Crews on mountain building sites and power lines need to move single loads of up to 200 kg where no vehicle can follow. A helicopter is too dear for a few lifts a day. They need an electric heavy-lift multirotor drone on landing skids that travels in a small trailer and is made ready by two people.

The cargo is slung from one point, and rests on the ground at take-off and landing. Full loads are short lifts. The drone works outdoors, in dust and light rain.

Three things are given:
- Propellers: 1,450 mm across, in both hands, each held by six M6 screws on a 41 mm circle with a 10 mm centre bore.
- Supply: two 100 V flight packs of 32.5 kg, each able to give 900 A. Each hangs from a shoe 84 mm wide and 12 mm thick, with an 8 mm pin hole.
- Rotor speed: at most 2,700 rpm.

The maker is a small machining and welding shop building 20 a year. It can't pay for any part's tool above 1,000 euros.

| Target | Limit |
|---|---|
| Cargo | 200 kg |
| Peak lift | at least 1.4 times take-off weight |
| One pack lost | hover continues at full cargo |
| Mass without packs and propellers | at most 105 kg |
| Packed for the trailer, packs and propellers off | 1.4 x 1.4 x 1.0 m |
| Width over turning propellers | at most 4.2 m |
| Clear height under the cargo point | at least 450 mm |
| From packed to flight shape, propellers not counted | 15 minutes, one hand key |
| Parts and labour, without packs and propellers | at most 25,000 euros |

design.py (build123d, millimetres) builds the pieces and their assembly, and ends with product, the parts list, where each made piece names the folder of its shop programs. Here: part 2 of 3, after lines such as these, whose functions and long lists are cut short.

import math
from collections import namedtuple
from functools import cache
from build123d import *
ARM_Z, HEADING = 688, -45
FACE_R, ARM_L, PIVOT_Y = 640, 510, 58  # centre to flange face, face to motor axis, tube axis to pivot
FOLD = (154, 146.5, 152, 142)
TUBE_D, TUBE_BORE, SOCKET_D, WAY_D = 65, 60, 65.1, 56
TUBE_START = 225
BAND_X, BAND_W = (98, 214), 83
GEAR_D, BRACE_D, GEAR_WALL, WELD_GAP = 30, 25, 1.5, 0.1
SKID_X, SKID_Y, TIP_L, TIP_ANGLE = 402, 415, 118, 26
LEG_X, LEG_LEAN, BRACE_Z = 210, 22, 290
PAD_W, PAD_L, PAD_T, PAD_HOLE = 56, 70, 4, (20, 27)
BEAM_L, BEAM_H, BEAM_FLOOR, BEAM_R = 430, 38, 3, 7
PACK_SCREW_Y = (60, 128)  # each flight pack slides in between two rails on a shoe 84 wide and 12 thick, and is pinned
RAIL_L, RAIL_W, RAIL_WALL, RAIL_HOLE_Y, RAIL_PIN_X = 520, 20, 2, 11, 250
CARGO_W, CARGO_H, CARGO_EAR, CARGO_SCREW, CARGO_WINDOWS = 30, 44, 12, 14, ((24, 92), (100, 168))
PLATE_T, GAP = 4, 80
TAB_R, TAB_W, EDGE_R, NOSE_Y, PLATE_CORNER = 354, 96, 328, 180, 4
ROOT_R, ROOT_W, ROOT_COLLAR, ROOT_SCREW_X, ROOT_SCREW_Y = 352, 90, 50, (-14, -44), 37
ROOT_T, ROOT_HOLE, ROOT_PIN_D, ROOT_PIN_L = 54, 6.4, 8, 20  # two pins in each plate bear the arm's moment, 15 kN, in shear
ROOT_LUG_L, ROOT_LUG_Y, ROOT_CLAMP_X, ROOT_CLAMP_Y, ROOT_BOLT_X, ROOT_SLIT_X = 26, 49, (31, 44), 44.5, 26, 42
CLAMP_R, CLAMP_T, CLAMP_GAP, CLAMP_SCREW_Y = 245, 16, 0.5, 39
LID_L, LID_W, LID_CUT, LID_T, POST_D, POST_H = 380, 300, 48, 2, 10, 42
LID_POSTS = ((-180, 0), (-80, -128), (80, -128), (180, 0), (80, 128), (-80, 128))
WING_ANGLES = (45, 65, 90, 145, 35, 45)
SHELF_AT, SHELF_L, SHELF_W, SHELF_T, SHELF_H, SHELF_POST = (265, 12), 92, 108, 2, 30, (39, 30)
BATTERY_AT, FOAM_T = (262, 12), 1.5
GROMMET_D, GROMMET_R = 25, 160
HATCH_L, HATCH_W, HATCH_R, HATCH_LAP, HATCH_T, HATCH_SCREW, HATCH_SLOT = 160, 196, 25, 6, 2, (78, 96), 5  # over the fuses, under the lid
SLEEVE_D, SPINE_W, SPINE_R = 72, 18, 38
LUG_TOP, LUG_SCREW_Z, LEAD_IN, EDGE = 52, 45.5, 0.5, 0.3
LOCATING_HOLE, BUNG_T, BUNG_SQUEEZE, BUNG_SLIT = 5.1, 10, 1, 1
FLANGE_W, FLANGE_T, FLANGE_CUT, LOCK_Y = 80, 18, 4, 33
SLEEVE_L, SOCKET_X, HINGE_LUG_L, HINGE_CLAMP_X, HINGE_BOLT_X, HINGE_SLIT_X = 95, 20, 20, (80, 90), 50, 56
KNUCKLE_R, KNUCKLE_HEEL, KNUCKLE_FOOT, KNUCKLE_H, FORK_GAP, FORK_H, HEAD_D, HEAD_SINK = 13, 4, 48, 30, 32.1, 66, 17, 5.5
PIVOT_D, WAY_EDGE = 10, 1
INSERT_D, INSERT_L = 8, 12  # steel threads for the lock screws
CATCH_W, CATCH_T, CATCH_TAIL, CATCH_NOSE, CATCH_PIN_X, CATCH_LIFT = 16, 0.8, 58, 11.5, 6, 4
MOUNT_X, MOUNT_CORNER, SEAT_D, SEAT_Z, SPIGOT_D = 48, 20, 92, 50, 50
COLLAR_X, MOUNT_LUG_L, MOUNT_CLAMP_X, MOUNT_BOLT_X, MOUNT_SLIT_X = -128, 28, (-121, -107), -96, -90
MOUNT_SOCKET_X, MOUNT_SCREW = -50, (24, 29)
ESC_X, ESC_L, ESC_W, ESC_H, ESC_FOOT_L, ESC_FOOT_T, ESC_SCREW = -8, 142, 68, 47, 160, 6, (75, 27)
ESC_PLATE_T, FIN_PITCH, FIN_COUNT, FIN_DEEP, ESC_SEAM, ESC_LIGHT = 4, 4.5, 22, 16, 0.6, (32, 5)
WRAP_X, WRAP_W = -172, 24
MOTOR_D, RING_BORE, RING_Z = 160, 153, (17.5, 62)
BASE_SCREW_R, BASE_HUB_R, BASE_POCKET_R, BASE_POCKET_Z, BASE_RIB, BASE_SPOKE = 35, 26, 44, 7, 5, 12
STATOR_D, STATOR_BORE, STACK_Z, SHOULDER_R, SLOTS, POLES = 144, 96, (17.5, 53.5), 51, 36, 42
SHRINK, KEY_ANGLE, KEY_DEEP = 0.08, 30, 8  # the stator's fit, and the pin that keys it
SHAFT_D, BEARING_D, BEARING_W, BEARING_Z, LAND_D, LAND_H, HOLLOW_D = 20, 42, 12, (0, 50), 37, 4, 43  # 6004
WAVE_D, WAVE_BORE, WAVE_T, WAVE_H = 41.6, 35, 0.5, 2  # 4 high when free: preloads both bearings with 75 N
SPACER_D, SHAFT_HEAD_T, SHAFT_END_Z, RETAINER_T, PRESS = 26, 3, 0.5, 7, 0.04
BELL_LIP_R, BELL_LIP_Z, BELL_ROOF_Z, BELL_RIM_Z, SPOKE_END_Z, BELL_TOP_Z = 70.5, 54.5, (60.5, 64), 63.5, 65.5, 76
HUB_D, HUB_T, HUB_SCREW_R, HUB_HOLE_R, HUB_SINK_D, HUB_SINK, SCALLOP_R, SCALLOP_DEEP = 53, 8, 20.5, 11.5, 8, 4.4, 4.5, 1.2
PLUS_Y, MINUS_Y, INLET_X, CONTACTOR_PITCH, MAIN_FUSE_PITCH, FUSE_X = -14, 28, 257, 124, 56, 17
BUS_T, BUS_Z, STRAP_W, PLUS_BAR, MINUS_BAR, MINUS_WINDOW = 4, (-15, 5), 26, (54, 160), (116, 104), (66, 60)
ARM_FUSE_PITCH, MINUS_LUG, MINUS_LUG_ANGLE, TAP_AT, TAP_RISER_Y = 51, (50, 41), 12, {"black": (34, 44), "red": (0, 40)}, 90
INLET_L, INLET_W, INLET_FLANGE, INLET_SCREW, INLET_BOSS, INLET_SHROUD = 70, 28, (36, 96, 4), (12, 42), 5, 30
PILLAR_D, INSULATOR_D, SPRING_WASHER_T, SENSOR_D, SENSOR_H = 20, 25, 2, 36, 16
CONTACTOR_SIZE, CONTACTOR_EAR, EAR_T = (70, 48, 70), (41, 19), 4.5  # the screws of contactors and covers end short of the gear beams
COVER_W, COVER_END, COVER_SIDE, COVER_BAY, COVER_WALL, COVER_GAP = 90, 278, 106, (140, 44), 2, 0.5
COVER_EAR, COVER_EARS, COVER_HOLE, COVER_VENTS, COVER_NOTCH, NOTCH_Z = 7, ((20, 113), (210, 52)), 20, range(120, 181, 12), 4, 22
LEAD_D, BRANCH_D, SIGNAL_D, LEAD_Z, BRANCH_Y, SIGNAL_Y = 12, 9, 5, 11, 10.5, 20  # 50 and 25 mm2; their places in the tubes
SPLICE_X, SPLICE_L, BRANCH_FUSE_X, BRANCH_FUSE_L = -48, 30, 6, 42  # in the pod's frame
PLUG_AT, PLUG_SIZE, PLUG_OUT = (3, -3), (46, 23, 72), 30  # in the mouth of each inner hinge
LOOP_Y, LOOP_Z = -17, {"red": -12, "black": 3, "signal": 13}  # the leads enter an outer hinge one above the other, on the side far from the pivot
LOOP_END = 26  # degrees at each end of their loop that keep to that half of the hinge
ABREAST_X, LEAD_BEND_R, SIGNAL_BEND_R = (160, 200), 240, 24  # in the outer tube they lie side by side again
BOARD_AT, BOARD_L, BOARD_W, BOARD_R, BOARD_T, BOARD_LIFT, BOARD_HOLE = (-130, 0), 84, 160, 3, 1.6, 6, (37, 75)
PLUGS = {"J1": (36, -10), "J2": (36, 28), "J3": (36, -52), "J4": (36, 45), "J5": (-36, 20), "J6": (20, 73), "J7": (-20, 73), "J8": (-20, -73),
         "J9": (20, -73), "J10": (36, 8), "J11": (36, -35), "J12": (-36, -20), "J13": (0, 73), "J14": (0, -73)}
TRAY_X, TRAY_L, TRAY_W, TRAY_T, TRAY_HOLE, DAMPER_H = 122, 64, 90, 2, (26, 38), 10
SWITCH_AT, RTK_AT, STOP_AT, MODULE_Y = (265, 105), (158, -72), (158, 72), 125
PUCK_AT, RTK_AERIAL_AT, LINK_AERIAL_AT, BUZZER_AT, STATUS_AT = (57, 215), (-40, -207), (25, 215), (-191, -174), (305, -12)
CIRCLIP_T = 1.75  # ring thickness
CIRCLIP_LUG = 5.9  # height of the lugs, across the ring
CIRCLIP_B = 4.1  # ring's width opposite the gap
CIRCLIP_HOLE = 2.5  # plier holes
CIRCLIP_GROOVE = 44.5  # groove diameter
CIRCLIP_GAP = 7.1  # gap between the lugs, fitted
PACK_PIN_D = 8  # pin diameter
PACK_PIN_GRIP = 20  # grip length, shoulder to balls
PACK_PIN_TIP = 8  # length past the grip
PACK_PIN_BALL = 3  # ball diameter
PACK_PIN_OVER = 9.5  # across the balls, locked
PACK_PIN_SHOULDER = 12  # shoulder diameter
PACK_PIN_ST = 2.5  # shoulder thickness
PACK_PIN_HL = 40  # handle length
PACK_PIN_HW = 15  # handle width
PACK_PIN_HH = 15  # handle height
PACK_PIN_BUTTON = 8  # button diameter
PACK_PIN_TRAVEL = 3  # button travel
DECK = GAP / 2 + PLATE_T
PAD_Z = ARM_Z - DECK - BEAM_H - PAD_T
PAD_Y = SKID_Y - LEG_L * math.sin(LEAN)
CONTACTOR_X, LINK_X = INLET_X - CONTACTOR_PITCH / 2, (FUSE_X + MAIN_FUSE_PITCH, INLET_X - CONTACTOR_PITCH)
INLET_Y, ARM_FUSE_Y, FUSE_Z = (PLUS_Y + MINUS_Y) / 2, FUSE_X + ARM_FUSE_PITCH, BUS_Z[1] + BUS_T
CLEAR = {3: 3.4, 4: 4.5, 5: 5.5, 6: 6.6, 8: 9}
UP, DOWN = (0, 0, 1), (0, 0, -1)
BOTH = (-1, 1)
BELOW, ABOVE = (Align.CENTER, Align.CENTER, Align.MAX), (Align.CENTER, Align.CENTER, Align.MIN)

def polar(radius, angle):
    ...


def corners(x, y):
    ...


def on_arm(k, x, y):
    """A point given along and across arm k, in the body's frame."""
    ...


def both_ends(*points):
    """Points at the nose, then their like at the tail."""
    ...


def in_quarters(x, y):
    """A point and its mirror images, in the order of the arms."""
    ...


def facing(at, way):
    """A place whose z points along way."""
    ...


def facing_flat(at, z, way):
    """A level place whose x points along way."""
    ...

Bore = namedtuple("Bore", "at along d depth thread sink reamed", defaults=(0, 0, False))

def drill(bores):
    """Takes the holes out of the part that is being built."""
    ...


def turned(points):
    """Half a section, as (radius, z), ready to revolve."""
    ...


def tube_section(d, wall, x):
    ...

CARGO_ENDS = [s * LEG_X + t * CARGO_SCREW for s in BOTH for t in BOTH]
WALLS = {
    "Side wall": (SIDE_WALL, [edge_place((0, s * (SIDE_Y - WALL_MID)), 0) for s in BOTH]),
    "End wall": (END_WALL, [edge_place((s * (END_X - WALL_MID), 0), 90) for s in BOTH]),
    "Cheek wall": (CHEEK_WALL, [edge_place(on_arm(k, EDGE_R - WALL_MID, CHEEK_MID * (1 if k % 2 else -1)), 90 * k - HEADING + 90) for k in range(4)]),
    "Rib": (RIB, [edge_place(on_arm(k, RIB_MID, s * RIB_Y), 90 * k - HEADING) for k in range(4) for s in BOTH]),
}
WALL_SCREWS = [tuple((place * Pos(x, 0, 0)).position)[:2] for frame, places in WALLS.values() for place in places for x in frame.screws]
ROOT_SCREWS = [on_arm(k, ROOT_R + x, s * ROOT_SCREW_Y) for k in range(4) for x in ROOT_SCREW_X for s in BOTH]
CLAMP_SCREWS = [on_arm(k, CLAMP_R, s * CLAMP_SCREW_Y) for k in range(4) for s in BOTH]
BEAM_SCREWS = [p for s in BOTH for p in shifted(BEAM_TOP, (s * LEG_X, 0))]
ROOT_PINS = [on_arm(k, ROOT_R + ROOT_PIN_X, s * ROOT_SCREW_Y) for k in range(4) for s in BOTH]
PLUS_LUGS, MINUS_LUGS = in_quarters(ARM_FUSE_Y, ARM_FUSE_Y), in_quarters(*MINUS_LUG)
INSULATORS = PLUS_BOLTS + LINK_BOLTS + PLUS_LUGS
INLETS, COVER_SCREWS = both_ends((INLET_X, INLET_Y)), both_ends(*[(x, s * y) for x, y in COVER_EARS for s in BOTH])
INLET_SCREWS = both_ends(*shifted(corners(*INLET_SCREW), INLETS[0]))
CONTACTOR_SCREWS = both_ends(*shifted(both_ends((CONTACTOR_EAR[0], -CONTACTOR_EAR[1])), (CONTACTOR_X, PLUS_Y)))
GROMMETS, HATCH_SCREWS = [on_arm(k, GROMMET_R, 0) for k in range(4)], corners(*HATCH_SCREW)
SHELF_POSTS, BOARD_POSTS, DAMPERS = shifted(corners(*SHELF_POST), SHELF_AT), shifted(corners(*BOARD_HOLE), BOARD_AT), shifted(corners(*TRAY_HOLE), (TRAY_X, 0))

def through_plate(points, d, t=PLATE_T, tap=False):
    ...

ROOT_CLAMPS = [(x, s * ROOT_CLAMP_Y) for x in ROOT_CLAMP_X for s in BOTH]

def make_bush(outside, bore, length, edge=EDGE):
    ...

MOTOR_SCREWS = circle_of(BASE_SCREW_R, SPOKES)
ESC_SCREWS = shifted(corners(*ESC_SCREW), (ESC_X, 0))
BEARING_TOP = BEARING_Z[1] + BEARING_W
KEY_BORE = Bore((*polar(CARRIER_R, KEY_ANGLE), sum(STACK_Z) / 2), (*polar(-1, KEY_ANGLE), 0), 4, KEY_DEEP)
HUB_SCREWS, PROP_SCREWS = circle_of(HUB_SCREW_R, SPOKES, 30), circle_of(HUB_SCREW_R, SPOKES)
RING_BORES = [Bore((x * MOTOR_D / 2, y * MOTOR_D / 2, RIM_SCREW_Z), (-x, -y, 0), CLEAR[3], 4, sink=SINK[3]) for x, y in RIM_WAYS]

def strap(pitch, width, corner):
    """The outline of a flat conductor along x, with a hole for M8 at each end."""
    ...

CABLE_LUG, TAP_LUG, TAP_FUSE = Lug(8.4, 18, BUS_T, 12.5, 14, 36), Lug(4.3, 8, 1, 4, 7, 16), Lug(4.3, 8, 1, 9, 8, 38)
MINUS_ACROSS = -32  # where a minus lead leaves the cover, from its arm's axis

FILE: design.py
def barrel_z(size):
    return size.barrel / 2 + 0.1


PLUS_LEAD_Z, MINUS_LEAD_Z = BUS_Z[1] + barrel_z(CABLE_LUG), BUS_Z[0] + BUS_T + barrel_z(CABLE_LUG)


@cache
def make_bus_cover():
    """A fence from plate to plate round one half of the live parts; the made-up leads pass its holes and notches."""
    high, (bay, half), side = GAP - COVER_GAP, COVER_BAY, COVER_W / 2
    root = math.sqrt(2)
    edge = [(COVER_END, side), (side + root * half, side), on_arm(0, bay, -half), on_arm(0, bay, half), (COVER_SIDE - root * half, COVER_SIDE), (-COVER_W, COVER_SIDE)]
    with BuildPart() as cover:
        with BuildSketch() as room:
            Polygon(*[(x, -y) for x, y in edge[::-1]], *edge, align=None)
            fillet(room.vertices(), PLATE_CORNER)
        extrude(amount=high)
        with BuildSketch(), Locations(*[(x, s * (y - COVER_EAR / 2)) for x, y in COVER_EARS for s in BOTH]):
            SlotCenterToCenter(COVER_EAR, 2 * COVER_EAR, rotation=90)
        extrude(amount=EAR_T)
        with BuildSketch():
            offset(room.sketch, -COVER_WALL)
        extrude(amount=high, mode=Mode.SUBTRACT)
        split(bisect_by=Plane.YZ.offset(COVER_GAP / 2), keep=Keep.TOP)
        with BuildSketch(Plane.XZ):
            with Locations(*[(x, GAP / 2) for x in COVER_VENTS]):
                SlotOverall(GAP - 30, 3, rotation=90)
            with Locations((CONTACTOR_X, GAP), (INLET_X, GAP)):
                SlotCenterToCenter(GAP - 2 * NOTCH_Z, COVER_NOTCH, rotation=90)
        extrude(amount=side + 1, both=True, mode=Mode.SUBTRACT)
        drill(through_plate(COVER_SCREWS[:4], CLEAR[4], EAR_T)
              + [Bore((*on_arm(k, bay, s * y), GAP / 2 + z), (*on_arm(k, -1, 0), 0), COVER_HOLE, COVER_WALL)
                 for k, s in ((0, 1), (3, -1)) for y, z in ((0, PLUS_LEAD_Z), (MINUS_ACROSS, MINUS_LEAD_Z))])
    return cover.part


@cache
def make_signal_board():
    with BuildPart() as board:
        with BuildSketch():
            RectangleRounded(BOARD_L, BOARD_W, BOARD_R)
        extrude(amount=BOARD_T)
        drill(through_plate(corners(*BOARD_HOLE), 3.2, BOARD_T))
    return board.part


# ---------------------------------------------------------------- Standard parts
HEADS = {"ISO4762": {3: (5.5, 3, 2.5), 4: (7, 4, 3), 5: (8.5, 5, 4), 6: (10, 6, 5), 8: (13, 8, 6)},
         "ISO7380": {3: (5.7, 1.65, 2), 5: (9.5, 2.75, 3), 6: (10.5, 3.3, 4), 8: (14, 4.4, 5)},
         "ISO10642": {3: (6.72, 1.86, 2), 4: (8.96, 2.48, 2.5)}}  # head diameter, head height, key
NUTS = {4: (7, 3.2, 5), 8: (13, 6.8, 9.2)}  # ISO 10511: flats, metal, height


def hexagon(flats, z):
    with BuildSketch(Plane.XY.offset(z)) as six:
        RegularPolygon(flats / 2, 6, major_radius=False)
    return six.sketch


@cache
def make_screw(standard, d, length):
    across, high, key = HEADS[standard][d]
    r, tip = across / 2, 0.1 * d
    head = {"ISO4762": [(d / 2, 0), (r, 0), (r, high - tip), (r - tip, high), (0, high)],
            "ISO7380": [(d / 2, 0), (r, 0), (r, 0.15 * high), (0.85 * r, 0.5 * high), (0.45 * r, high), (0, high)],
            "ISO10642": [(d / 2, -high), (r, 0), (0, 0)]}[standard]
    with BuildPart() as screw:
        revolve(turned([(0, -length), (d / 2 - tip, -length), (d / 2, tip - length), *head]), Axis.Z)
        extrude(hexagon(key, head[-1][1]), -0.55 * high, mode=Mode.SUBTRACT)
    return screw.part


@cache
def make_lock_nut(d):
    flats, metal, high = NUTS[d]
    with BuildPart() as nut:
        extrude(hexagon(flats, 0), metal)
        Cylinder(0.45 * flats, high, align=ABOVE)
        Cylinder(d / 2, high, align=ABOVE, mode=Mode.SUBTRACT)
    return nut.part


def make_round(points):
    with BuildPart() as part:
        revolve(turned(points), Axis.Z)
    return part.part


@cache
def make_pivot_screw():  # ISO 7379, 10 x 60, M8
    with BuildPart() as screw:
        r = PIVOT_D / 2 - 0.015
        revolve(turned([(0, -73), (3.2, -73), (4, -72.2), (4, -60), (r - 0.3, -60), (r, -59.7), (r, 0), (8, 0), (8, 6.3), (7.3, 7), (0, 7)]), Axis.Z)
        extrude(hexagon(5, 7), -4.5, mode=Mode.SUBTRACT)
    return screw.part


@cache
def make_pivot_washer():
    return make_bush(16, 8.4, 1.6, 0)


@cache
def make_spring_pin(d=4, length=10):  # ISO 8752
    r, lead = d / 2, 0.175 * d
    return make_round([(0.6 * r, 0), (0.85 * r, 0), (r, lead), (r, length - lead), (0.85 * r, length), (0.6 * r, length)])


@cache
def make_spring_washer():  # DIN 6796 M8, pressed flat
    return make_bush(18, 8.4, SPRING_WASHER_T, 0)


@cache
def make_thread_insert():
    return make_bush(INSERT_D, 6, INSERT_L, 0)


def make_circlip_ring():
    outer = CIRCLIP_GROOVE / 2  # it presses on the groove's floor
    reach, across = outer - CIRCLIP_LUG + CIRCLIP_HOLE, CIRCLIP_GAP / 2 + CIRCLIP_HOLE  # a plier hole from the middle of the ring, and of the gap
    turn = math.asin(across / reach)
    with BuildPart() as ring:
        with BuildSketch() as flat:
            Circle(outer + CIRCLIP_B)
            with Locations((0, -0.2 * CIRCLIP_B)):
                Circle(outer - 0.8 * CIRCLIP_B, mode=Mode.SUBTRACT)  # off centre: the ring thins towards its lugs
            with Locations(Location((0, 0, 0), (0, 0, math.degrees(turn)))):
                with Locations((-CIRCLIP_GAP / 4, -outer)):
                    Rectangle(2 * CIRCLIP_HOLE + CIRCLIP_GAP / 2, 2 * CIRCLIP_LUG)
            mirror(about=Plane.YZ)
            Circle(outer, mode=Mode.INTERSECT)
            Rectangle(CIRCLIP_GAP, 2 * outer, align=(Align.CENTER, Align.MAX), mode=Mode.SUBTRACT)
            fillet(flat.vertices(), 0.2 * CIRCLIP_B)
            with Locations(*[(side * across, -reach * math.cos(turn)) for side in (-1, 1)]):
                Circle(CIRCLIP_HOLE / 2, mode=Mode.SUBTRACT)  # for the pliers
        extrude(amount=CIRCLIP_T)
    return ring.part


@cache
def make_wave_washer():
    swing = (WAVE_H - WAVE_T) / 2
    rims = [Edge.make_spline([(*polar(d / 2, angle), swing + polar(swing, 3 * angle)[0]) for angle in range(0, 360, 10)], periodic=True) for d in (WAVE_BORE, WAVE_D)]
    with BuildPart() as washer:
        extrude(Face.make_surface_from_curves(*rims), WAVE_T, dir=UP)
    return washer.part


def make_pack_pin_pin():
    up, down = (Align.CENTER, Align.CENTER, Align.MIN), (Align.CENTER, Align.CENTER, Align.MAX)
    with BuildPart() as pin:
        Cylinder(PACK_PIN_D / 2, PACK_PIN_GRIP + PACK_PIN_TIP, align=down)
        chamfer(pin.edges().sort_by(Axis.Z)[0], 0.15 * PACK_PIN_D)
        Cylinder(PACK_PIN_SHOULDER / 2, PACK_PIN_ST, align=up)
        Cylinder(PACK_PIN_D / 2, PACK_PIN_ST + PACK_PIN_HH / 2, align=up)  # the stem, fast in the handle
        side = PACK_PIN_OVER / 2 - PACK_PIN_BALL / 2
        with Locations((side, 0, -PACK_PIN_GRIP - PACK_PIN_BALL / 2), (-side, 0, -PACK_PIN_GRIP - PACK_PIN_BALL / 2)):
            Sphere(PACK_PIN_BALL / 2)
    return pin.part


def make_pack_pin_handle():
    with BuildPart() as handle:
        with BuildSketch(Plane.XY.offset(PACK_PIN_ST)):
            RectangleRounded(PACK_PIN_HL, PACK_PIN_HW, PACK_PIN_HW / 2 - 0.01)
        extrude(amount=PACK_PIN_HH)
        fillet(handle.faces().sort_by(Axis.Z)[-1].edges() + handle.faces().sort_by(Axis.Z)[0].edges(), 1.5)
        with Locations((0, 0, PACK_PIN_ST)):
            Cylinder(PACK_PIN_D / 2, PACK_PIN_HH, mode=Mode.SUBTRACT)
        with Locations((0, 0, PACK_PIN_ST + PACK_PIN_HH)):  # the button's pocket
            Cylinder(PACK_PIN_BUTTON / 2 + 0.15, 2 * (PACK_PIN_TRAVEL + 2.2), mode=Mode.SUBTRACT)
    return handle.part


def make_pack_pin_button():
    with BuildPart() as button:
        with Locations((0, 0, PACK_PIN_ST + PACK_PIN_HH - 2)):
            Cylinder(PACK_PIN_BUTTON / 2, PACK_PIN_TRAVEL + 3, align=(Align.CENTER, Align.CENTER, Align.MIN))
        fillet(button.edges().sort_by(Axis.Z)[-1], 0.6)
    return button.part


BALL_PITCH_R, BALL_R = (SHAFT_D + BEARING_D) / 4, 3.2


@cache
def make_bearing_inner():
    """With its balls, drawn as one ring"""
    with BuildPart() as ring:
        add(make_bush(27, SHAFT_D, BEARING_W, 0))
        with Locations((0, 0, BEARING_W / 2)):
            Torus(BALL_PITCH_R, BALL_R)
    return ring.part


@cache
def make_bearing_outer():
    """With its seals."""
    with BuildPart() as ring:
        add(make_bush(BEARING_D, 27.6, BEARING_W))
        with Locations((0, 0, BEARING_W / 2)):
            Torus(BALL_PITCH_R, BALL_R + 0.02, mode=Mode.SUBTRACT)
    return ring.part


@cache
def make_cargo_eye():  # DIN 580 M12
    with BuildPart() as eye:
        revolve(turned([(0, -20.5), (5, -20.5), (6, -19.5), (6, 0), (15, 0), (15, 5), (11, 10), (0, 10)]), Axis.Z)
        with Locations((0, 0, 28)):
            Torus(20, 5.5, rotation=(90, 0, 0))
    return eye.part


@cache
def make_wing_screw():
    with BuildPart() as screw:
        Cylinder(2, 10, align=BELOW)
        Cylinder(4.5, 11, align=ABOVE)
        with BuildSketch(Plane.XY.offset(1)):
            RectangleRounded(20, 5, 2)
        extrude(amount=11)
    return screw.part


@cache
def make_standoff(d, high, deep=5):
    """Male below, M3 female above."""
    with BuildPart() as post:
        Cylinder(d / 2, high, align=ABOVE)
        Cylinder(1.5, PLATE_T, align=BELOW)
        drill([Bore((0, 0, high), DOWN, 3, deep)])
    return post.part


@cache
def make_grommet():
    r = GROMMET_D / 2
    return make_round([(9.5, -PLATE_T - 2), (r, -PLATE_T - 2), (r + 1, -PLATE_T), (r, -PLATE_T), (r, 0), (r + 3, 0), (r + 3, 2), (9.5, 2)])


def make_carbon_tube(length, screws):
    """Along x; screws: where a pair of locating screws enters, and which way. The holes are drilled in one jig, which sets the motors upright."""
    with BuildPart() as tube:
        extrude(tube_section(TUBE_D, (TUBE_D - TUBE_BORE) / 2, 0), length)
        with Locations(*[facing((x, 0, 0), way) for x, way in screws]):
            Cylinder(LOCATING_HOLE / 2, 2 * TUBE_D, mode=Mode.SUBTRACT)
    return tube.part


INNER_TUBE_L, OUTER_TUBE_L = FACE_R - SOCKET_X - TUBE_START, ARM_L + MOUNT_SOCKET_X - SOCKET_X


@cache
def make_inner_tube():
    return make_carbon_tube(INNER_TUBE_L, [(ROOT_R + ROOT_BOLT_X - TUBE_START, UP), (FACE_R - HINGE_BOLT_X - TUBE_START, (0, 1, 0))])


@cache
def make_outer_tube():
    return make_carbon_tube(OUTER_TUBE_L, [(x - SOCKET_X, (0, 1, 0)) for x in (HINGE_BOLT_X, ARM_L + MOUNT_BOLT_X)])


@cache
def make_nose_band():
    return make_bush(TUBE_D + 0.7, TUBE_D + 0.1, BAND_W, 0)


PHASE_D, PHASE_OUT, PHASE_BACK = 6, (-25, -15, -5), (75, 65, 55)  # degrees round the tube
PHASE_R = (TUBE_D + PHASE_D) / 2 + 0.3


@cache
def make_lead_wrap():
    """Tape round the tube and the two bundles of phase leads."""
    with BuildPart() as wrap:
        for grow, mode in ((0.6, Mode.ADD), (0, Mode.SUBTRACT)):
            with BuildSketch(Plane.YZ):
                Circle(TUBE_D / 2 + 0.05 + grow)
                for turn in (0, 180):
                    arc = Edge.make_circle(PHASE_R, Plane.XY, turn - PHASE_BACK[0], turn - PHASE_OUT[0])
                    SlotArc(arc, PHASE_D + 1.4 + 2 * grow)
            extrude(amount=WRAP_W / 2, both=True, mode=mode)
    return wrap.part


# ---------------------------------------------------------------- Bought electrics
STACK_H, TOOTH_W, YOKE_R, TIP_R = STACK_Z[1] - STACK_Z[0], 5, 54, 69.5
COIL_Z = (STACK_Z[0] - 4, STACK_Z[1] + 4)


@cache
def make_stator_stack():
    with BuildPart() as stack:
        with BuildSketch(Plane.XY.offset(STACK_Z[0])):
            Circle(STATOR_D / 2)
            Circle(TIP_R, mode=Mode.SUBTRACT)
            with PolarLocations(TIP_R, SLOTS, 180 / SLOTS):
                Rectangle(10, 2.5, mode=Mode.SUBTRACT)
            with PolarLocations((YOKE_R + TIP_R) / 2, SLOTS):
                Rectangle(TIP_R - YOKE_R + 2, TOOTH_W)
            Circle(YOKE_R)
            Circle(STATOR_BORE / 2, mode=Mode.SUBTRACT)
            with PolarLocations(STATOR_BORE / 2, 1, KEY_ANGLE):  # keyway
                Rectangle(4.8, KEY_BORE.d + 0.1, mode=Mode.SUBTRACT)
        extrude(amount=STACK_H)
    return stack.part


@cache
def make_stator_winding():
    """A coil round each tooth, joined by the phase ring."""
    with BuildPart() as coil:
        with BuildSketch(Plane.YZ.offset(YOKE_R + 0.5)), Locations((0, sum(COIL_Z) / 2)):
            SlotOverall(COIL_Z[1] - COIL_Z[0], 9, rotation=90)
            Rectangle(TOOTH_W, STACK_H, mode=Mode.SUBTRACT)
        extrude(amount=TIP_R - YOKE_R - 1.5)
    with BuildPart() as winding:
        with PolarLocations(0, SLOTS):
            add(coil.part)
        revolve(turned([(YOKE_R - 1, COIL_Z[0] + 0.5), (YOKE_R + 2, COIL_Z[0] + 0.5), (YOKE_R + 2, COIL_Z[0] + 3.5), (YOKE_R - 1, COIL_Z[0] + 3.5)]), Axis.Z)
    return winding.part


@cache
def make_rotor_magnets():
    """42 separate magnets, 0.6 from the teeth, drawn as one ring"""
    inside, outside = STATOR_D / 2 + 0.6, RING_BORE / 2 - 0.05
    with BuildPart() as magnets:
        with BuildSketch(Plane.XY.offset(STACK_Z[0])):
            Circle(outside)
            Circle(inside, mode=Mode.SUBTRACT)
            with PolarLocations(outside - 0.5, POLES):
                Rectangle(5, 1.5, align=(Align.MAX, Align.CENTER), mode=Mode.SUBTRACT)
        extrude(amount=STACK_H)
    return magnets.part


GLAND_L, POWER_OUT, PHASE_UP, PHASE_ACROSS = 5, 24, 14, (-14, -4, 6)


@cache
def make_speed_controller():
    """Its foot lies on z = 0; power and signal enter at +x, the phases leave at -x."""
    with BuildPart() as esc:
        with BuildSketch() as foot:
            Rectangle(ESC_FOOT_L, ESC_W)
            chamfer(foot.vertices(), 4)
        extrude(amount=ESC_FOOT_T)
        Box(ESC_L - 2 * ESC_SEAM, ESC_W - 2 * ESC_SEAM, ESC_FOOT_T + ESC_SEAM, align=ABOVE)
        with BuildSketch(Plane.XY.offset(ESC_FOOT_T + ESC_SEAM)) as case:
            Rectangle(ESC_L, ESC_W)
            chamfer(case.vertices(), 1)
        extrude(amount=ESC_H - ESC_FOOT_T - ESC_SEAM)
        chamfer(esc.edges().group_by(Axis.Z)[-1], 0.8)
        with BuildSketch(Plane.XZ), Locations((ESC_L / 2, ESC_H)):  # the bevel through which its lamp shows
            RegularPolygon(ESC_LIGHT[1], 4)
        extrude(amount=ESC_LIGHT[0] / 2, both=True, mode=Mode.SUBTRACT)
        with Locations(*[(5 - ESC_L / 2 + FIN_PITCH * i, 0, ESC_H) for i in range(FIN_COUNT)]):
            Box(FIN_PITCH / 2, ESC_W, FIN_DEEP, align=BELOW, mode=Mode.SUBTRACT)
        for way, y, z, size in ((1, 0, POWER_OUT, (46, 14)), (-1, 0, PHASE_UP, (38, 11))):
            with BuildSketch(Plane.YZ.offset(way * ESC_L / 2)), Locations((y, z)):
                SlotOverall(*size)
            extrude(amount=way * GLAND_L)
        drill(through_plate(corners(*ESC_SCREW), CLEAR[4], ESC_FOOT_T))
    return esc.part


@cache
def make_lug(size):
    with BuildPart() as lug:
        with BuildSketch(), Locations((-size.palm / 2, 0)):
            RectangleRounded(size.palm / 2 + size.neck + 3, size.palm, size.palm / 4, align=(Align.MIN, Align.CENTER))
        extrude(amount=size.thick)
        with BuildSketch(Plane.YZ.offset(size.neck)), Locations((0, barrel_z(size))):
            Circle(size.barrel / 2)
        extrude(amount=size.reach - size.neck)
        drill([Bore((0, 0, size.thick), DOWN, size.hole, size.thick)])
    return lug.part


Fuse = namedtuple("Fuse", "pitch width thick body")
MAIN_FUSE, ARM_FUSE = Fuse(MAIN_FUSE_PITCH, 24, 3, (28, 30, 24)), Fuse(ARM_FUSE_PITCH, 18, 2, (27, 19, 11))


@cache
def make_fuse(size):
    with BuildPart() as fuse:
        extrude(strap(size.pitch, size.width, 2), size.thick)
        with Locations((0, 0, size.thick / 2)):
            Box(*size.body)
    return fuse.part


MINUS_H, PLUS_H = [GAP / 2 + z for z in BUS_Z]
FOOT_DEEP, TOP_DEEP, INLET_DEEP = 9, {MINUS_H: 11, PLUS_H: 14}, 16  # of the threads in insulators and inlets


@cache
def make_bus_insulator(high):
    with BuildPart() as post:
        Cylinder(INSULATOR_D / 2, high, align=ABOVE)
        chamfer(post.edges().filter_by(GeomType.CIRCLE), 2)
        drill([Bore((0, 0, 0), UP, 8, FOOT_DEEP), Bore((0, 0, high), DOWN, 8, TOP_DEEP[high])])
    return post.part


INLET_H, POLES_Y = DECK + BUS_Z[0], (PLUS_Y - INLET_Y, MINUS_Y - INLET_Y)


@cache
def make_pack_receptacle():
    """Flange under the plate, tapped terminals inside the body. Below, two unequal pins and a key take a pack's plug one way only."""
    length, width, thick = INLET_FLANGE
    with BuildPart() as inlet:
        with BuildSketch():
            RectangleRounded(length, width, 4)
        extrude(amount=-thick)
        with BuildSketch(Plane.XY.offset(-INLET_SHROUD)):
            SlotOverall(INLET_L, INLET_W, rotation=90)
        extrude(amount=INLET_SHROUD + INLET_H - INLET_BOSS)
        with Locations((INLET_W / 2, POLES_Y[0] / 2, 0)):
            Box(6, 5, INLET_SHROUD, align=BELOW)
        for y, pin in zip(POLES_Y, (16, 19)):
            with Locations((0, y, 0)):
                Cylinder(PILLAR_D / 2, INLET_H, align=ABOVE)
            with BuildSketch(Plane.XY.offset(-INLET_SHROUD)), Locations((0, y)):
                Circle(pin / 2 + 3)
                Circle(pin / 2, mode=Mode.SUBTRACT)
            extrude(amount=INLET_SHROUD - thick, mode=Mode.SUBTRACT)
        drill([Bore((0, y, INLET_H), DOWN, 8, INLET_DEEP) for y in POLES_Y] + [Bore((x, y, 0), DOWN, CLEAR[4], thick) for x, y in corners(*INLET_SCREW)])
    return inlet.part


@cache
def make_contactor():
    x, y = CONTACTOR_EAR
    with BuildPart() as contactor:
        Box(*CONTACTOR_SIZE, align=ABOVE)
        fillet(contactor.edges().filter_by(Axis.Z), 3)
        with BuildSketch(), Locations(*both_ends((x - 5, -y))):
            SlotCenterToCenter(10, 9)
        extrude(amount=EAR_T)
        extrude(Pos(0, 0, GAP / 2 + FUSE_Z) * strap(CONTACTOR_PITCH, STRAP_W - 2, 2), BUS_T)
        drill(through_plate(both_ends((x, -y)), CLEAR[4], EAR_T))
    return contactor.part


@cache
def make_current_sensor():
    return make_bush(SENSOR_D, PILLAR_D + 1, SENSOR_H, 1)


@cache
def make_power_plug():
    """The outside of either half, from the mating face along z; the rib is the key."""
    wide, high, length = PLUG_SIZE
    with BuildPart() as plug:
        with BuildSketch():
            SlotOverall(wide, high)
            with Locations((0, high / 2)):
                Rectangle(5, 4)
        extrude(amount=length / 2)
        chamfer(plug.faces().sort_by(Axis.Z)[0].edges(), LEAD_IN)
    return plug.part


@cache
def make_case(length, width, high, edge=2):
    with BuildPart() as case:
        Box(length, width, high, align=ABOVE)
        fillet(case.edges(), edge)
    return case.part


@cache
def make_stub(d, high):
    """An aerial or sounder on its M4 stud."""
    return make_round([(0, -PLATE_T), (2, -PLATE_T), (2, 0), (d / 2, 0), (d / 2, high - 1), (d / 2 - 1, high), (0, high)])


@cache
def make_gnss_puck():
    return make_round([(0, -PLATE_T), (2, -PLATE_T), (2, 0), (9, 0), (9, 8), (3, 14), (3, 60), (16, 63), (24, 66), (24, 73), (21, 75), (0, 76)])


@cache
def make_splice(d, length=SPLICE_L):
    return make_round([(0, 0), (d / 2 - 1, 0), (d / 2, 4), (d / 2, length - 4), (d / 2 - 1, length), (0, length)])


@cache
def make_xt60():
    with BuildPart() as plug:
        Box(16, 8, 24)
        chamfer(plug.edges().filter_by(Axis.Z).group_by(Axis.X)[0], 2.5)
    return plug.part


@cache
def make_arming_switch():
    """A push button; its bezel is under the body."""
    return make_round([(0, -5), (4.5, -5), (4.5, -2), (8, -2), (8, 0), (6, 0), (6, 22), (0, 22)])


@cache
def make_switch_nut():
    with BuildPart() as nut:
        extrude(hexagon(15, 0), 2.5)
        Cylinder(6, 2.5, align=ABOVE, mode=Mode.SUBTRACT)
    return nut.part


# ---------------------------------------------------------------- Places
FLOOR = Rot(0, 0, HEADING)
BODY = Pos(0, 0, ARM_Z) * FLOOR
ROOTS = [Rot(0, 0, 90 * k) * Pos(0, 0, ARM_Z) for k in range(4)]
FACES = [root * Pos(FACE_R, 0, 0) for root in ROOTS]
ARMS = [face * Pos(0, PIVOT_Y, 0) * Rot(0, 0, fold) * Pos(0, -PIVOT_Y, 0) for face, fold in zip(FACES, FOLD)]
INNERS = [face * Rot(0, 180, 0) for face in FACES]
PODS = [arm * Pos(ARM_L, 0, 0) for arm in ARMS]
HALVES = [pod * Rot(turn, 0, 0) for pod in PODS for turn in (0, 180)]  # a motor with its controller: upper, lower
MOTORS = [half * Pos(0, 0, SEAT_Z) for half in HALVES]
ESC_PLATES = [half * Pos(0, -SPINE_R, 0) * Rot(90, 0, 0) for half in HALVES]
FLIP, ALONG_X, ACROSS_TUBE = Rot(180, 0, 0), Rot(0, 90, 0), Plane.YZ.location
SIDES = [FLOOR * Rot(0, 0, turn) for turn in (0, 180)]
SKID_AXES = [side * Pos(0, SKID_Y, GEAR_D / 2) for side in SIDES]
ROOT_MOUNTS = [root * Pos(ROOT_R, 0, 0) for root in ROOTS]
CARGO = BODY * Pos(0, 0, -DECK - BEAM_H - CARGO_EAR) * Rot(90, 0, 0)
PADS = [side * Pos(s * LEG_X, PAD_Y, PAD_Z) for side in SIDES for s in BOTH]
ENDS = [BODY * Rot(0, 0, turn) for turn in (0, 180)]  # nose, tail
RAILS = [end * Pos(0, y, -DECK - BEAM_H - RAIL_W / 2) * Rot(0, 0, turn) * Pos(0, -RAIL_HOLE_Y, 0) for end in ENDS for y, turn in zip(PACK_SCREW_Y, (0, 180))]
QUARTERS = in_quarters(1, 1)
PACK_PIN = ("Pack pin", "Pack pin handle", "Pack pin button")
LUGS = [BODY * facing_flat(at, z, (sx * dx, sy * dy)) for points, z, (dx, dy) in ((MINUS_LUGS, BUS_Z[0] + BUS_T, polar(1, MINUS_LUG_ANGLE)), (PLUS_LUGS, BUS_Z[1], (1, 1)))
        for at, (sx, sy) in zip(points, QUARTERS)]
TAPS = [end * facing_flat(at, z + BUS_T, (0, 1)) for at, z in zip(TAP_AT.values(), BUS_Z) for end in ENDS]
SHELF_Z, TRAY_Z, BOARD_Z, LID_Z = DECK + SHELF_H, DECK + DAMPER_H, DECK + BOARD_LIFT, DECK + POST_H
# The heads of the locating screws in inner hinge, outer hinge and mount; one of them holds the catch
LOCATING = [frame * Pos(x, 0, 0) * Rot(turn, 0, 0) * Pos(0, 0, SPINE_R + leaf * (turn > 0)) for k in range(4)
            for frame, x, leaf in ((INNERS[k], HINGE_BOLT_X, 0), (ARMS[k], HINGE_BOLT_X, CATCH_T), (PODS[k], MOUNT_BOLT_X, 0)) for turn in (90, -90)]

# The pinch screws of an arm, four each in root, inner hinge, outer hinge and mount
PINCH = [place for k in range(4) for place in
         [ROOT_MOUNTS[k] * Pos(x, y, 0) for x, y in ROOT_CLAMPS]
         + [frame * Pos(x, 0, s * LUG_SCREW_Z) * Rot(90, 0, 0)
            for frame, xs in ((INNERS[k], HINGE_CLAMP_X), (ARMS[k], HINGE_CLAMP_X), (PODS[k], MOUNT_CLAMP_X)) for x in xs for s in BOTH]]
LOCK_L = 35
LOCK_TILT = math.atan2(HEADS["ISO4762"][6][0] / 2 - 3, LOCK_L - 0.6)  # it lies on its head and its tip
LYING = Pos(0, 0, DECK + 5 * math.cos(LOCK_TILT)) * Rot(0, 90 - math.degrees(LOCK_TILT), 0)
XT60_AT, AUX_AT, BALANCE_AT = (250, -9, 188), (305, -119, -9), (250, -121, 74)
PAYLOAD_ENDS = [(147, -285, -121), (184, -285, -123), (135, -285, -328), (103, 285, -375), (155, 285, -346)]


def on_body(points, z, turn=Location()):
    return [BODY * Pos(x, y, z) * turn for x, y in points]


def each(frames, *places):
    return [frame * place for frame in frames for place in places]


def at_height(points, z):
    return [Pos(x, y, z) for x, y in points]


# The bolted joints of the 100 V path, each under a conical spring washer
JOINTS = {
    "Lug screw, thread lock": on_body(MINUS_LUGS, BUS_Z[0] + BUS_T + CABLE_LUG.thick),
    "Bus screw, thread lock": on_body(both_ends((INLET_X, MINUS_Y)), BUS_Z[0] + BUS_T) + on_body(both_ends((LINK_X[1], PLUS_Y)), FUSE_Z + BUS_T),
    "Pillar screw, thread lock": on_body(both_ends((INLET_X, PLUS_Y)), FUSE_Z + BUS_T),
    "Fuse screw, thread lock": (on_body(both_ends((FUSE_X, PLUS_Y), (LINK_X[0], PLUS_Y)), FUSE_Z + MAIN_FUSE.thick)
                                + on_body(in_quarters(FUSE_X, ARM_FUSE_Y) + PLUS_LUGS, FUSE_Z + ARM_FUSE.thick)),
}
AT = {
    "Skid": each(SKID_AXES, Rot(90, 0, 0)),
    "Skid tip": each(SKID_AXES, *[Rot(0, 0, turn) * Pos(SKID_X, 0, 0) * Rot(90, 0, 0) * Rot(0, 0, TIP_ANGLE) for turn in (0, 180)]),
    "Leg": each(SKID_AXES, *[Pos(s * LEG_X, 0, 0) * Rot(LEG_LEAN, 0, 0) * Rot(0, -90, 0) for s in BOTH]),
    "Brace": [FLOOR * Pos(s * LEG_X, 0, BRACE_Z) * Rot(0, 0, 90) * Rot(90, 0, 0) for s in BOTH],
    "Leg plate": PADS,
    "Leg screw, thread lock": each(PADS, *[p * FLIP for p in at_height(corners(*PAD_HOLE), 0)]),
    "Gear beam": on_body([(s * LEG_X, 0) for s in BOTH], -DECK - BEAM_H),
    "Beam screw, thread lock": on_body(BEAM_SCREWS, -GAP / 2),
    "Cargo beam": [CARGO],
    "Cargo screw, thread lock": [CARGO * facing((x, 0, 0), (0, -1, 0)) for x in CARGO_ENDS],
    "Cargo eye, thread lock": [CARGO * Rot(90, 0, 0)],
    "Pack rail": each(RAILS, Rot(-90, 0, 0)),
    "Rail screw, thread lock": each(RAILS, *[Pos(s * LEG_X, RAIL_HOLE_Y, RAIL_W / 2 - RAIL_WALL) * FLIP for s in BOTH]),
    **dict.fromkeys(PACK_PIN, each(RAILS[1::2], Pos(-RAIL_PIN_X, RAIL_HOLE_Y, -RAIL_W / 2) * FLIP)),
    "Bottom plate": on_body([(0, 0)], -DECK),
    "Top plate": on_body([(0, 0)], GAP / 2),
    **{name: each([BODY], *places) for name, (frame, places) in WALLS.items()},
    "Wall screw, thread lock": on_body(WALL_SCREWS, -DECK, FLIP) + on_body(WALL_SCREWS, DECK),
    "Root mount": ROOT_MOUNTS,
    "Root screw, thread lock": on_body(ROOT_SCREWS + CLAMP_SCREWS, -DECK, FLIP) + on_body(ROOT_SCREWS, DECK),
    "Root pin": on_body(ROOT_PINS, ROOT_PIN_L - DECK, FLIP) + on_body(ROOT_PINS, DECK - ROOT_PIN_L),
    "Lower clamp": each(ROOTS, Pos(CLAMP_R, 0, 0) * Rot(0, 0, 90) * Rot(-90, 0, 0)),
    "Upper clamp": each(ROOTS, Pos(CLAMP_R, 0, 0) * Rot(0, 0, 90) * Rot(90, 0, 0)),
    "Clamp bolt, thread lock": on_body(CLAMP_SCREWS, DECK),
    "Inner tube": each(ROOTS, Pos(TUBE_START, 0, 0)),
    "Outer tube": each(ARMS, Pos(SOCKET_X, 0, 0)),
    "Nose band": each([ARMS[0], ARMS[3]], *[Pos(x, 0, 0) * ALONG_X for x in BAND_X]),
    "Lead bung": each(ROOTS, Pos(TUBE_START + 2, 0, 0) * ACROSS_TUBE) + each(PODS, Pos(MOUNT_SOCKET_X - 2 - BUNG_T, 0, 0) * ACROSS_TUBE),
    "Locating screw, thread lock": LOCATING,
    "Collar screw, thread lock": each(ROOT_MOUNTS, *[Pos(ROOT_BOLT_X, 0, 0) * turn * Pos(0, 0, SPINE_R) for turn in (Location(), FLIP)]),
    "Pinch screw": each(PINCH, Pos(0, 0, SPINE_W / 2)),
    "Pinch nut": each(PINCH, Pos(0, 0, -SPINE_W / 2) * FLIP),
    "Inner hinge": INNERS,
    "Outer hinge": ARMS,
    "Thread insert": each(ARMS, *[Pos(0, y, z) * ALONG_X for y, z in corners(LOCK_Y, LOCK_Y)]),
    "Pivot screw": each(FACES, Pos(0, PIVOT_Y, FORK_H / 2 - HEAD_SINK)),
    "Pivot washer": each(FACES, Pos(0, PIVOT_Y, -FORK_H / 2) * FLIP),
    "Pivot nut": each(FACES, Pos(0, PIVOT_Y, -FORK_H / 2 - 1.6) * FLIP),
    "Pivot bush": each(ARMS, *[Pos(0, PIVOT_Y, 0) * turn * Pos(0, 0, KNUCKLE_H / 2) for turn in (Location(), FLIP)]),
    "Catch": each(ARMS, Pos(0, -SPINE_R, 0) * Rot(90, 0, 0)),
    "Catch pin": each(INNERS, Pos(CATCH_PIN_X, 7.5 - SPINE_R, 0) * Rot(90, 0, 0)),
    "Lock screw, thread lock": each(ROOTS, *[Pos(298, y, 0) * Rot(0, 0, turn) * Pos(15, 0, 0) * LYING for y, turn in ((-24, -10), (-9, 0), (6, 180), (22, 192))]),
    **{name: each(FACES, Pos(PLUG_OUT - PLUG_SIZE[2] / 2, *PLUG_AT) * ACROSS_TUBE * Rot(0, turn, 0)) for name, turn in (("Power plug", 0), ("Power socket", 180))},
    "Motor mount": PODS,
    "Controller plate": ESC_PLATES,
    "Plate screw, thread lock": each(ESC_PLATES, *at_height(corners(*MOUNT_SCREW), ESC_PLATE_T)),
    "Speed controller": each(ESC_PLATES, Pos(ESC_X, 0, ESC_PLATE_T)),
    "Controller screw, thread lock": each(ESC_PLATES, *at_height(ESC_SCREWS, ESC_PLATE_T + ESC_FOOT_T)),
    "Lead wrap": each(PODS, Pos(WRAP_X, 0, 0)),
    "Power splice": each(PODS, *[Pos(SPLICE_X, 0, s * LEAD_Z) * ALONG_X for s in BOTH]),
    "Controller fuse": each(PODS, *[Pos(BRANCH_FUSE_X, s * BRANCH_Y, LEAD_Z) * ALONG_X for s in BOTH]),
    "Signal splice": each(PODS, Pos(BRANCH_FUSE_X, 0, 0) * ALONG_X),
    **{name: MOTORS for name in ("Motor base", "Stator stack", "Stator winding", "Rotor magnets", "Flux ring", "Motor bell", "Motor shaft", "Bearing liner")},
    "Circlip": each(MOTORS, Pos(0, 0, -CIRCLIP_T)),
    "Wave washer": each(MOTORS, Pos(0, 0, BEARING_Z[1] - WAVE_H)),
    "Stator key": each(MOTORS, facing(KEY_BORE.at, -Vector(KEY_BORE.along)) * Pos(0, 0, -KEY_DEEP)),
    "Motor screw, thread lock": each(MOTORS, *at_height(MOTOR_SCREWS, BASE_POCKET_Z)),
    **{name: each(MOTORS, *[Pos(0, 0, z) for z in BEARING_Z]) for name in ("Bearing outer ring", "Bearing inner ring")},
    "Bearing spacer": each(MOTORS, Pos(0, 0, BEARING_W)),
    "Bell spacer": each(MOTORS, Pos(0, 0, BEARING_TOP)),
    "Shaft retainer": each(MOTORS, FLIP),
    "Retainer screw, thread lock": each(MOTORS, FLIP * Pos(0, 0, RETAINER_T)),
    "Rim screw, thread lock": each(MOTORS, *[facing(b.at, -Vector(b.along)) for b in RING_BORES]),
    "Propeller hub": each(MOTORS, Pos(0, 0, BELL_TOP_Z)),
    "Hub screw, thread lock": each(MOTORS, *at_height(HUB_SCREWS, BELL_TOP_Z + HUB_T - HUB_SINK)),
    "Pack receptacle": each(ENDS, Pos(INLET_X, INLET_Y, -DECK)),
    "Receptacle screw, thread lock": on_body(INLET_SCREWS, -DECK - INLET_FLANGE[2], FLIP),
    "Bus pillar": each(ENDS, Pos(INLET_X, PLUS_Y, BUS_Z[0])),
    "Current sensor": each(ENDS, Pos(INLET_X, PLUS_Y, BUS_Z[0] - INLET_BOSS)),
    "Contactor": each(ENDS, Pos(CONTACTOR_X, PLUS_Y, -GAP / 2)),
    "Contactor screw, thread lock": on_body(CONTACTOR_SCREWS, EAR_T - GAP / 2),
    "Bus link": each(ENDS, Pos(sum(LINK_X) / 2, PLUS_Y, BUS_Z[1])),
    "Main fuse": each(ENDS, Pos(FUSE_X + MAIN_FUSE_PITCH / 2, PLUS_Y, FUSE_Z)),
    "Busbar": on_body([(0, 0)], BUS_Z[1]),
    "Minus busbar": on_body([(0, 0)], BUS_Z[0]),
    "Bus insulator": on_body(INSULATORS, -GAP / 2),
    "Low insulator": on_body(MINUS_LUGS, -GAP / 2),
    "Insulator screw, thread lock": on_body(INSULATORS + MINUS_LUGS, -DECK, FLIP),
    "Arm fuse": on_body(in_quarters(FUSE_X + ARM_FUSE_PITCH / 2, ARM_FUSE_Y), FUSE_Z),
    "Cable lug": LUGS,
    "Spring washer": [place for places in JOINTS.values() for place in places],
    **{name: each(places, Pos(0, 0, SPRING_WASHER_T)) for name, places in JOINTS.items()},
    "Tap lug": TAPS[:2],
    "Tap fuse": TAPS[2:],
    "Tap screw, thread lock": each(TAPS, Pos(0, 0, TAP_LUG.thick)),
    "Bus cover": each(ENDS, Pos(0, 0, -GAP / 2)),
    "Cover screw, thread lock": on_body(COVER_SCREWS, EAR_T - GAP / 2),
    "Arming switch": on_body([SWITCH_AT], -DECK),
    "Switch nut": on_body([SWITCH_AT], -GAP / 2),
    "Status unit": on_body([STATUS_AT], -GAP / 2),
    "Status lamp": [BODY * Pos(STATUS_AT[0] + 25, STATUS_AT[1] - 18, -31) * ALONG_X],
    "Grommet": on_body(GROMMETS, DECK),
    "Fuse hatch": on_body([(0, 0)], DECK),
    "Hatch screw, thread lock": on_body(HATCH_SCREWS, DECK + HATCH_T),
    "Lid post": on_body(LID_POSTS, DECK),
    "Post screw, thread lock": on_body(LID_POSTS, GAP / 2, FLIP),
    "Lid": on_body([(0, 0)], LID_Z),
    "Wing screw": [BODY * Pos(x, y, LID_Z + LID_T) * Rot(0, 0, turn) for (x, y), turn in zip(LID_POSTS, WING_ANGLES)],
    "Board standoff": on_body(BOARD_POSTS, DECK),
    "Signal board": on_body([BOARD_AT], BOARD_Z),
    "Damper": on_body(DAMPERS, DECK),
    "Controller tray": on_body([(TRAY_X, 0)], TRAY_Z),
    "Flight controller": on_body([(TRAY_X, 0)], TRAY_Z + TRAY_T),
    "Shelf standoff": on_body(SHELF_POSTS, DECK),
    "Battery shelf": on_body([SHELF_AT], SHELF_Z),
    "Avionics screw, thread lock": on_body(BOARD_POSTS, BOARD_Z + BOARD_T) + on_body(DAMPERS, TRAY_Z + TRAY_T) + on_body(SHELF_POSTS, SHELF_Z + SHELF_T),
    "Battery pad": on_body([BATTERY_AT], SHELF_Z + SHELF_T),
    "Avionics battery": on_body([BATTERY_AT], SHELF_Z + SHELF_T + FOAM_T),
    "Data radio": on_body([SHELF_AT], DECK),
    "Command receiver": on_body([(SHELF_AT[0] + 49, SHELF_AT[1] + 52)], DECK),
    "Power module": on_body([(0, s * MODULE_Y) for s in BOTH], DECK),
    "RTK receiver": on_body([RTK_AT], DECK),
    "Stop receiver": on_body([STOP_AT], DECK),
    "GNSS puck": on_body([PUCK_AT], DECK),
    "RTK aerial": on_body([RTK_AERIAL_AT], DECK),
    "Link aerial": on_body([LINK_AERIAL_AT], DECK),
    "Buzzer": on_body([BUZZER_AT], DECK),
    "XT60 plug": [BODY * Pos(*XT60_AT) * Rot(0, 0, 45), BODY * Pos(*AUX_AT) * Rot(0, 0, 45) * Rot(0, -50, 0)],
    "Balance plug": [BODY * facing(BALANCE_AT, (0, -1, 0))],
    "Payload plug": [BODY * Pos(*end) * FLIP for end in PAYLOAD_ENDS],
}

SCREWS = {
    "Leg screw, thread lock": ("ISO4762", 6, 16), "Beam screw, thread lock": ("ISO7380", 6, 16), "Cargo screw, thread lock": ("ISO4762", 8, 25),
    "Rail screw, thread lock": ("ISO7380", 6, 12), "Wall screw, thread lock": ("ISO7380", 5, 12), "Root screw, thread lock": ("ISO4762", 6, 16),
    "Clamp bolt, thread lock": ("ISO4762", 6, 60), "Locating screw, thread lock": ("ISO7380", 5, 8), "Collar screw, thread lock": ("ISO4762", 5, 8),
    "Pinch screw": ("ISO4762", 4, 25), "Lock screw, thread lock": ("ISO4762", 6, LOCK_L), "Plate screw, thread lock": ("ISO10642", 4, 12),
    "Controller screw, thread lock": ("ISO4762", 4, 10), "Motor screw, thread lock": ("ISO4762", 6, 20), "Retainer screw, thread lock": ("ISO4762", 8, 25),
    "Rim screw, thread lock": ("ISO10642", 3, 8), "Hub screw, thread lock": ("ISO4762", 4, 12), "Receptacle screw, thread lock": ("ISO4762", 4, 8),
    "Contactor screw, thread lock": ("ISO4762", 4, 8), "Insulator screw, thread lock": ("ISO7380", 8, 12), "Bus screw, thread lock": ("ISO4762", 8, 20),
    "Fuse screw, thread lock": ("ISO4762", 8, 20), "Lug screw, thread lock": ("ISO4762", 8, 20), "Pillar screw, thread lock": ("ISO4762", 8, 40),
    "Tap screw, thread lock": ("ISO4762", 4, 6), "Cover screw, thread lock": ("ISO4762", 4, 8), "Hatch screw, thread lock": ("ISO4762", 4, 6),
    "Post screw, thread lock": ("ISO4762", 4, 12), "Avionics screw, thread lock": ("ISO7380", 3, 6),
}
STAINLESS_SCREWS = ("Locating screw, thread lock", "Motor screw, thread lock")
LOCK_NUTS = {"Pinch nut": 4, "Pivot nut": 8}
CONTROLLER_SIZE, MODULE_SIZE, RTK_SIZE, RADIO_SIZE = (42, 76, 16), (102, 36, 24), (36, 50, 20), (58, 88, 22)
RECEIVER_SIZE, STOP_SIZE, STATUS_SIZE, BATTERY_SIZE = (26, 30, 22), (36, 50, 22), (50, 70, 18), (35, 92, 31)


def placed(name, piece):
    return [place * piece for place in AT[name]]


def screws(name):
    return placed(name, make_screw(*SCREWS[name]))


def nuts(name):
    return placed(name, make_lock_nut(LOCK_NUTS[name]))


# ---------------------------------------------------------------- Names, steps and leads
def copies(name, share=0, of=1):
    """The names of a piece's copies, or of one of several equal shares of them."""
    count = len(AT[name]) // of
    return [f"{name}-{share * count + i + 1}" for i in range(count)]


def some(name, *numbers):
    return [f"{name}-{n + 1}" for n in numbers]


def point(frame, x=0, y=0, z=0):
    return [round(v, 3) for v in (frame * Pos(x, y, z)).position]


def way(frame, x, y, z):
    return [round(v, 6) for v in ((frame * Pos(x, y, z)).position - frame.position).normalized()]


def put(names, travel, direction=UP):
    """Steps that bring copies in from a direction of their own; those that come the same way go together."""
    steps = {}
    for copy in names:
        name, number = copy.rsplit("-", 1)
        steps.setdefault(tuple(round(v, 5) + 0 for v in way(AT[name][int(number) - 1], *direction)), []).append(copy)
    return [{"put": group, "from": list(whence), "travel": travel} for whence, group in steps.items()]


def drive_in(names):
    return put(names, SCREWS[names[0].rsplit("-", 1)[0]][2] + 4)


def lower(names, travel, whence=UP):
    return [{"put": names, "from": list(whence), "travel": travel}]


def group(name, steps, whence=None, travel=0):
    return [{"group": name, "steps": steps}, {"put": ["@" + name], **({"from": list(whence), "travel": travel} if whence else {})}]


def route(body, frame, points, radius):
    """A lead's way: straights between the points, with bends of that radius."""
    points = [Vector(p) for p in points]
    legs = [(b - a).normalized() for a, b in zip(points, points[1:])]
    stations = [(points[0], legs[0])]
    for corner, before, after in zip(points[1:], legs, legs[1:]):
        back = radius * math.tan(math.radians(before.get_angle(after)) / 2)
        stations += [(corner - before * back, before), (corner + after * back, after)]
    stations.append((points[-1], legs[-1]))
    kept = [s for s, before in zip(stations, [None, *stations]) if before is None or (s[0] - before[0]).length > 1]
    return [[body, point(frame, *p), way(frame, *d)] for p, d in kept]


def curve(body, frame, points):
    """A lead's way through points, smoothly."""
    points = [Vector(p) for p in points]
    near = [(points[max(i - 1, 0)], p, points[min(i + 1, len(points) - 1)]) for i, p in enumerate(points)]
    return [[body, point(frame, *p), way(frame, *((p - a).normalized() if p != a else Vector()) + ((b - p).normalized() if p != b else Vector()))] for a, p, b in near]


def lead(d, colour, *ways):
    return {"d": d, "finish": f"{colour} plastic", "through": [station for part in ways for station in part]}


def wire(d, colour, *points):
    return lead(d, colour, route("frame", BODY, points, 3.5 * d))


def through_arm(k, at, level, bend, *points):
    """From the plug, in a free loop of one radius round the open joint, and on through the outer tube; the points lie in the pod's frame."""
    arm, (y, z), (cos, sin) = f"arm {k + 1}", at, polar(1, FOLD[k])
    radius = PIVOT_Y - y + (y - LOOP_Y - PLUG_OUT * sin) / (1 - cos)
    on_loop = lambda angle, high: FACES[k] * Pos(PLUG_OUT, y + radius, high) * Rot(0, 0, angle) * Pos(0, -radius, 0)
    places = (("frame", FACES[k] * Pos(PLUG_OUT - 3, y, z)), ("frame", on_loop(LOOP_END, z)), (arm, on_loop(FOLD[k] - LOOP_END, level)),
              (arm, ARMS[k] * Pos(FLANGE_T, LOOP_Y, level)))
    return ([[body, point(place), way(place, 1, 0, 0)] for body, place in places]
            + route(arm, PODS[k], [*[(x - ARM_L, *at) for x in ABREAST_X], *points], bend))


def into_plug(at, across):
    """From the bung to the plug, in the arm's frame."""
    return [(TUBE_START + 60, *across), (FACE_R - 2 * SLEEVE_L, *at), (FACE_R + PLUG_OUT - PLUG_SIZE[2] + 3, *at)]


def power_leads(k, s):
    """s: 1 for plus, -1 for minus."""
    colour, at, across = ("black", "red")[s > 0], (PLUG_AT[0] - s * PLUG_SIZE[0] / 4, PLUG_AT[1]), (0, s * LEAD_Z)
    lug = ROOTS[k].inverse() * LUGS[k + 4 * (s > 0)]
    points = [(lug * Pos(CABLE_LUG.reach + x, 0, barrel_z(CABLE_LUG))).position for x in (0, 11)]
    if s < 0:
        points.append((GROMMET_R, MINUS_ACROSS * (-1) ** k, MINUS_LEAD_Z))
    points += [(TUBE_START - 25, *across), *into_plug(at, across)]
    return [lead(LEAD_D, colour, route("frame", ROOTS[k], points, 3 * LEAD_D)),
            lead(LEAD_D, colour, through_arm(k, at, LOOP_Z[colour], LEAD_BEND_R, (COLLAR_X, *across), (SPLICE_X + 4, *across)))]


def tap_lead(s, colour, bar_z, lug):
    (x, y), high = TAP_AT[colour], bar_z + BUS_T + barrel_z(lug)
    return wire(3, colour, *[(s * x, s * y, z) for y, z in ((y + lug.reach, high), (TAP_RISER_Y, high), (TAP_RISER_Y, DECK + 14), (MODULE_Y - MODULE_SIZE[1] / 2, DECK + 14))])


def branch(k, d, side, z, *start):
    """Sleeved, out of the mount's end and round to a controller."""
    end, y, across = ESC_X + ESC_L / 2 + GLAND_L, side * BRANCH_Y, side * (SPINE_R + ESC_PLATE_T + POWER_OUT)
    bend = abs(across - y) / 2
    return lead(d, "black", route(f"arm {k + 1}", PODS[k], [*start, (end + 2 + bend, y, z), (end + 2 + bend, across, z), (end, across, z)], bend))


def branches(k, side):
    """Plus through its fuse, minus, and the throttle signal."""
    x, y = SPLICE_X + SPLICE_L, side * BRANCH_Y
    fork = lambda z: [(x - 4, side * BRANCH_D / 2, z), (x + 5, side * BRANCH_D / 2, z), (BRANCH_FUSE_X - 4, y, z)]
    return [lead(BRANCH_D, "red", route(f"arm {k + 1}", PODS[k], [*fork(LEAD_Z), (BRANCH_FUSE_X + 4, y, LEAD_Z)], 3 * BRANCH_D)),
            branch(k, BRANCH_D, side, LEAD_Z, (BRANCH_FUSE_X + BRANCH_FUSE_L - 4, y, LEAD_Z)), branch(k, BRANCH_D, side, -LEAD_Z, *fork(-LEAD_Z)),
            branch(k, 3, side, 0, (BRANCH_FUSE_X + SPLICE_L - 4, side, 0), (MOUNT_X - 6, side, 0), (MOUNT_X + 12, y, 0))]


# Thin leads run under the lid in lanes on both sides of the hatch, and go down through the grommets over the arms
LANE_X, LANES = HATCH_L / 2 + 14, [(HATCH_W / 2 + out, LID_Z - below) for out in (10, 15, 20) for below in (13, 6)]
FC_X, FC_Y, FC_Z = TRAY_X + CONTROLLER_SIZE[0] / 2, CONTROLLER_SIZE[1] / 2, TRAY_Z + TRAY_T + 10


def plug(ref, z=BOARD_Z + BOARD_T):
    return BOARD_AT[0] + PLUGS[ref][0], BOARD_AT[1] + PLUGS[ref][1], z


def lane(s, n):
    y, z = LANES[n]
    return [(-LANE_X, s * y, z), (LANE_X, s * y, z)]


def from_board(ref, n):
    """From a plug on the board, past the hatch on that side, toward the nose."""
    return [plug(ref), plug(ref, LANES[n][1]), *lane(math.copysign(1, PLUGS[ref][1]), n)]


def to_controller(x, s):
    """Into a side of the flight controller, x from its middle."""
    return [(TRAY_X + x, s * (FC_Y + 25), FC_Z), (TRAY_X + x, s * FC_Y, FC_Z)]


def down(k, angle, top, foot=NOTCH_Z):
    """Through arm k's grommet, beside its signal lead; the angle turns from the end of the body to its side."""
    (sx, sy), (x, y) = QUARTERS[k], polar(6.5, angle)
    return [(GROMMETS[k][0] + sx * x, GROMMETS[k][1] + sy * y, z) for z in (top, foot)]


def in_bay(k, *points):
    """Points between the plates, given for arm 1 and mirrored to arm k."""
    sx, sy = QUARTERS[k]
    return [(sx * x, sy * y, z) for x, y, z in points]


def signal_leads(k):
    ref, high, at, across = f"J{6 + k}", LANES[5][1], (PLUG_AT[0], PLUG_AT[1] + 8), (SIGNAL_Y, 0)
    top = from_board(ref, 5) if k in (0, 3) else [plug(ref), plug(ref, high)]
    arm = [(GROMMET_R + 30, SIGNAL_Y, 18), (TUBE_START - 12, *across), *into_plug(at, across)]
    points = [*top, (*GROMMETS[k], high), (*GROMMETS[k], 25), *[(*on_arm(k, x, y), z) for x, y, z in arm]]
    return [lead(SIGNAL_D, "black", route("frame", BODY, points, 3 * SIGNAL_D)),
            lead(SIGNAL_D, "black", through_arm(k, at, LOOP_Z["signal"], SIGNAL_BEND_R, (COLLAR_X, *across), (SPLICE_X + SPLICE_L - 5, *across),
                                                (BRANCH_FUSE_X - 6, 0, 0), (BRANCH_FUSE_X + 4, 0, 0)))]


def sensor_lead(k, *top):
    """From the board to the current sensor at arm k's end of the body."""
    y = PLUS_Y + (SENSOR_D + PILLAR_D + 1) / 4 + 0.5
    return wire(3, "white", *top, *down(k, 10, top[-1][2]), *in_bay(k, (CONTACTOR_X, 90, NOTCH_Z), (INLET_X, 70, NOTCH_Z), (INLET_X, y, NOTCH_Z), (INLET_X, y, BUS_Z[0] - INLET_BOSS + SENSOR_H)))
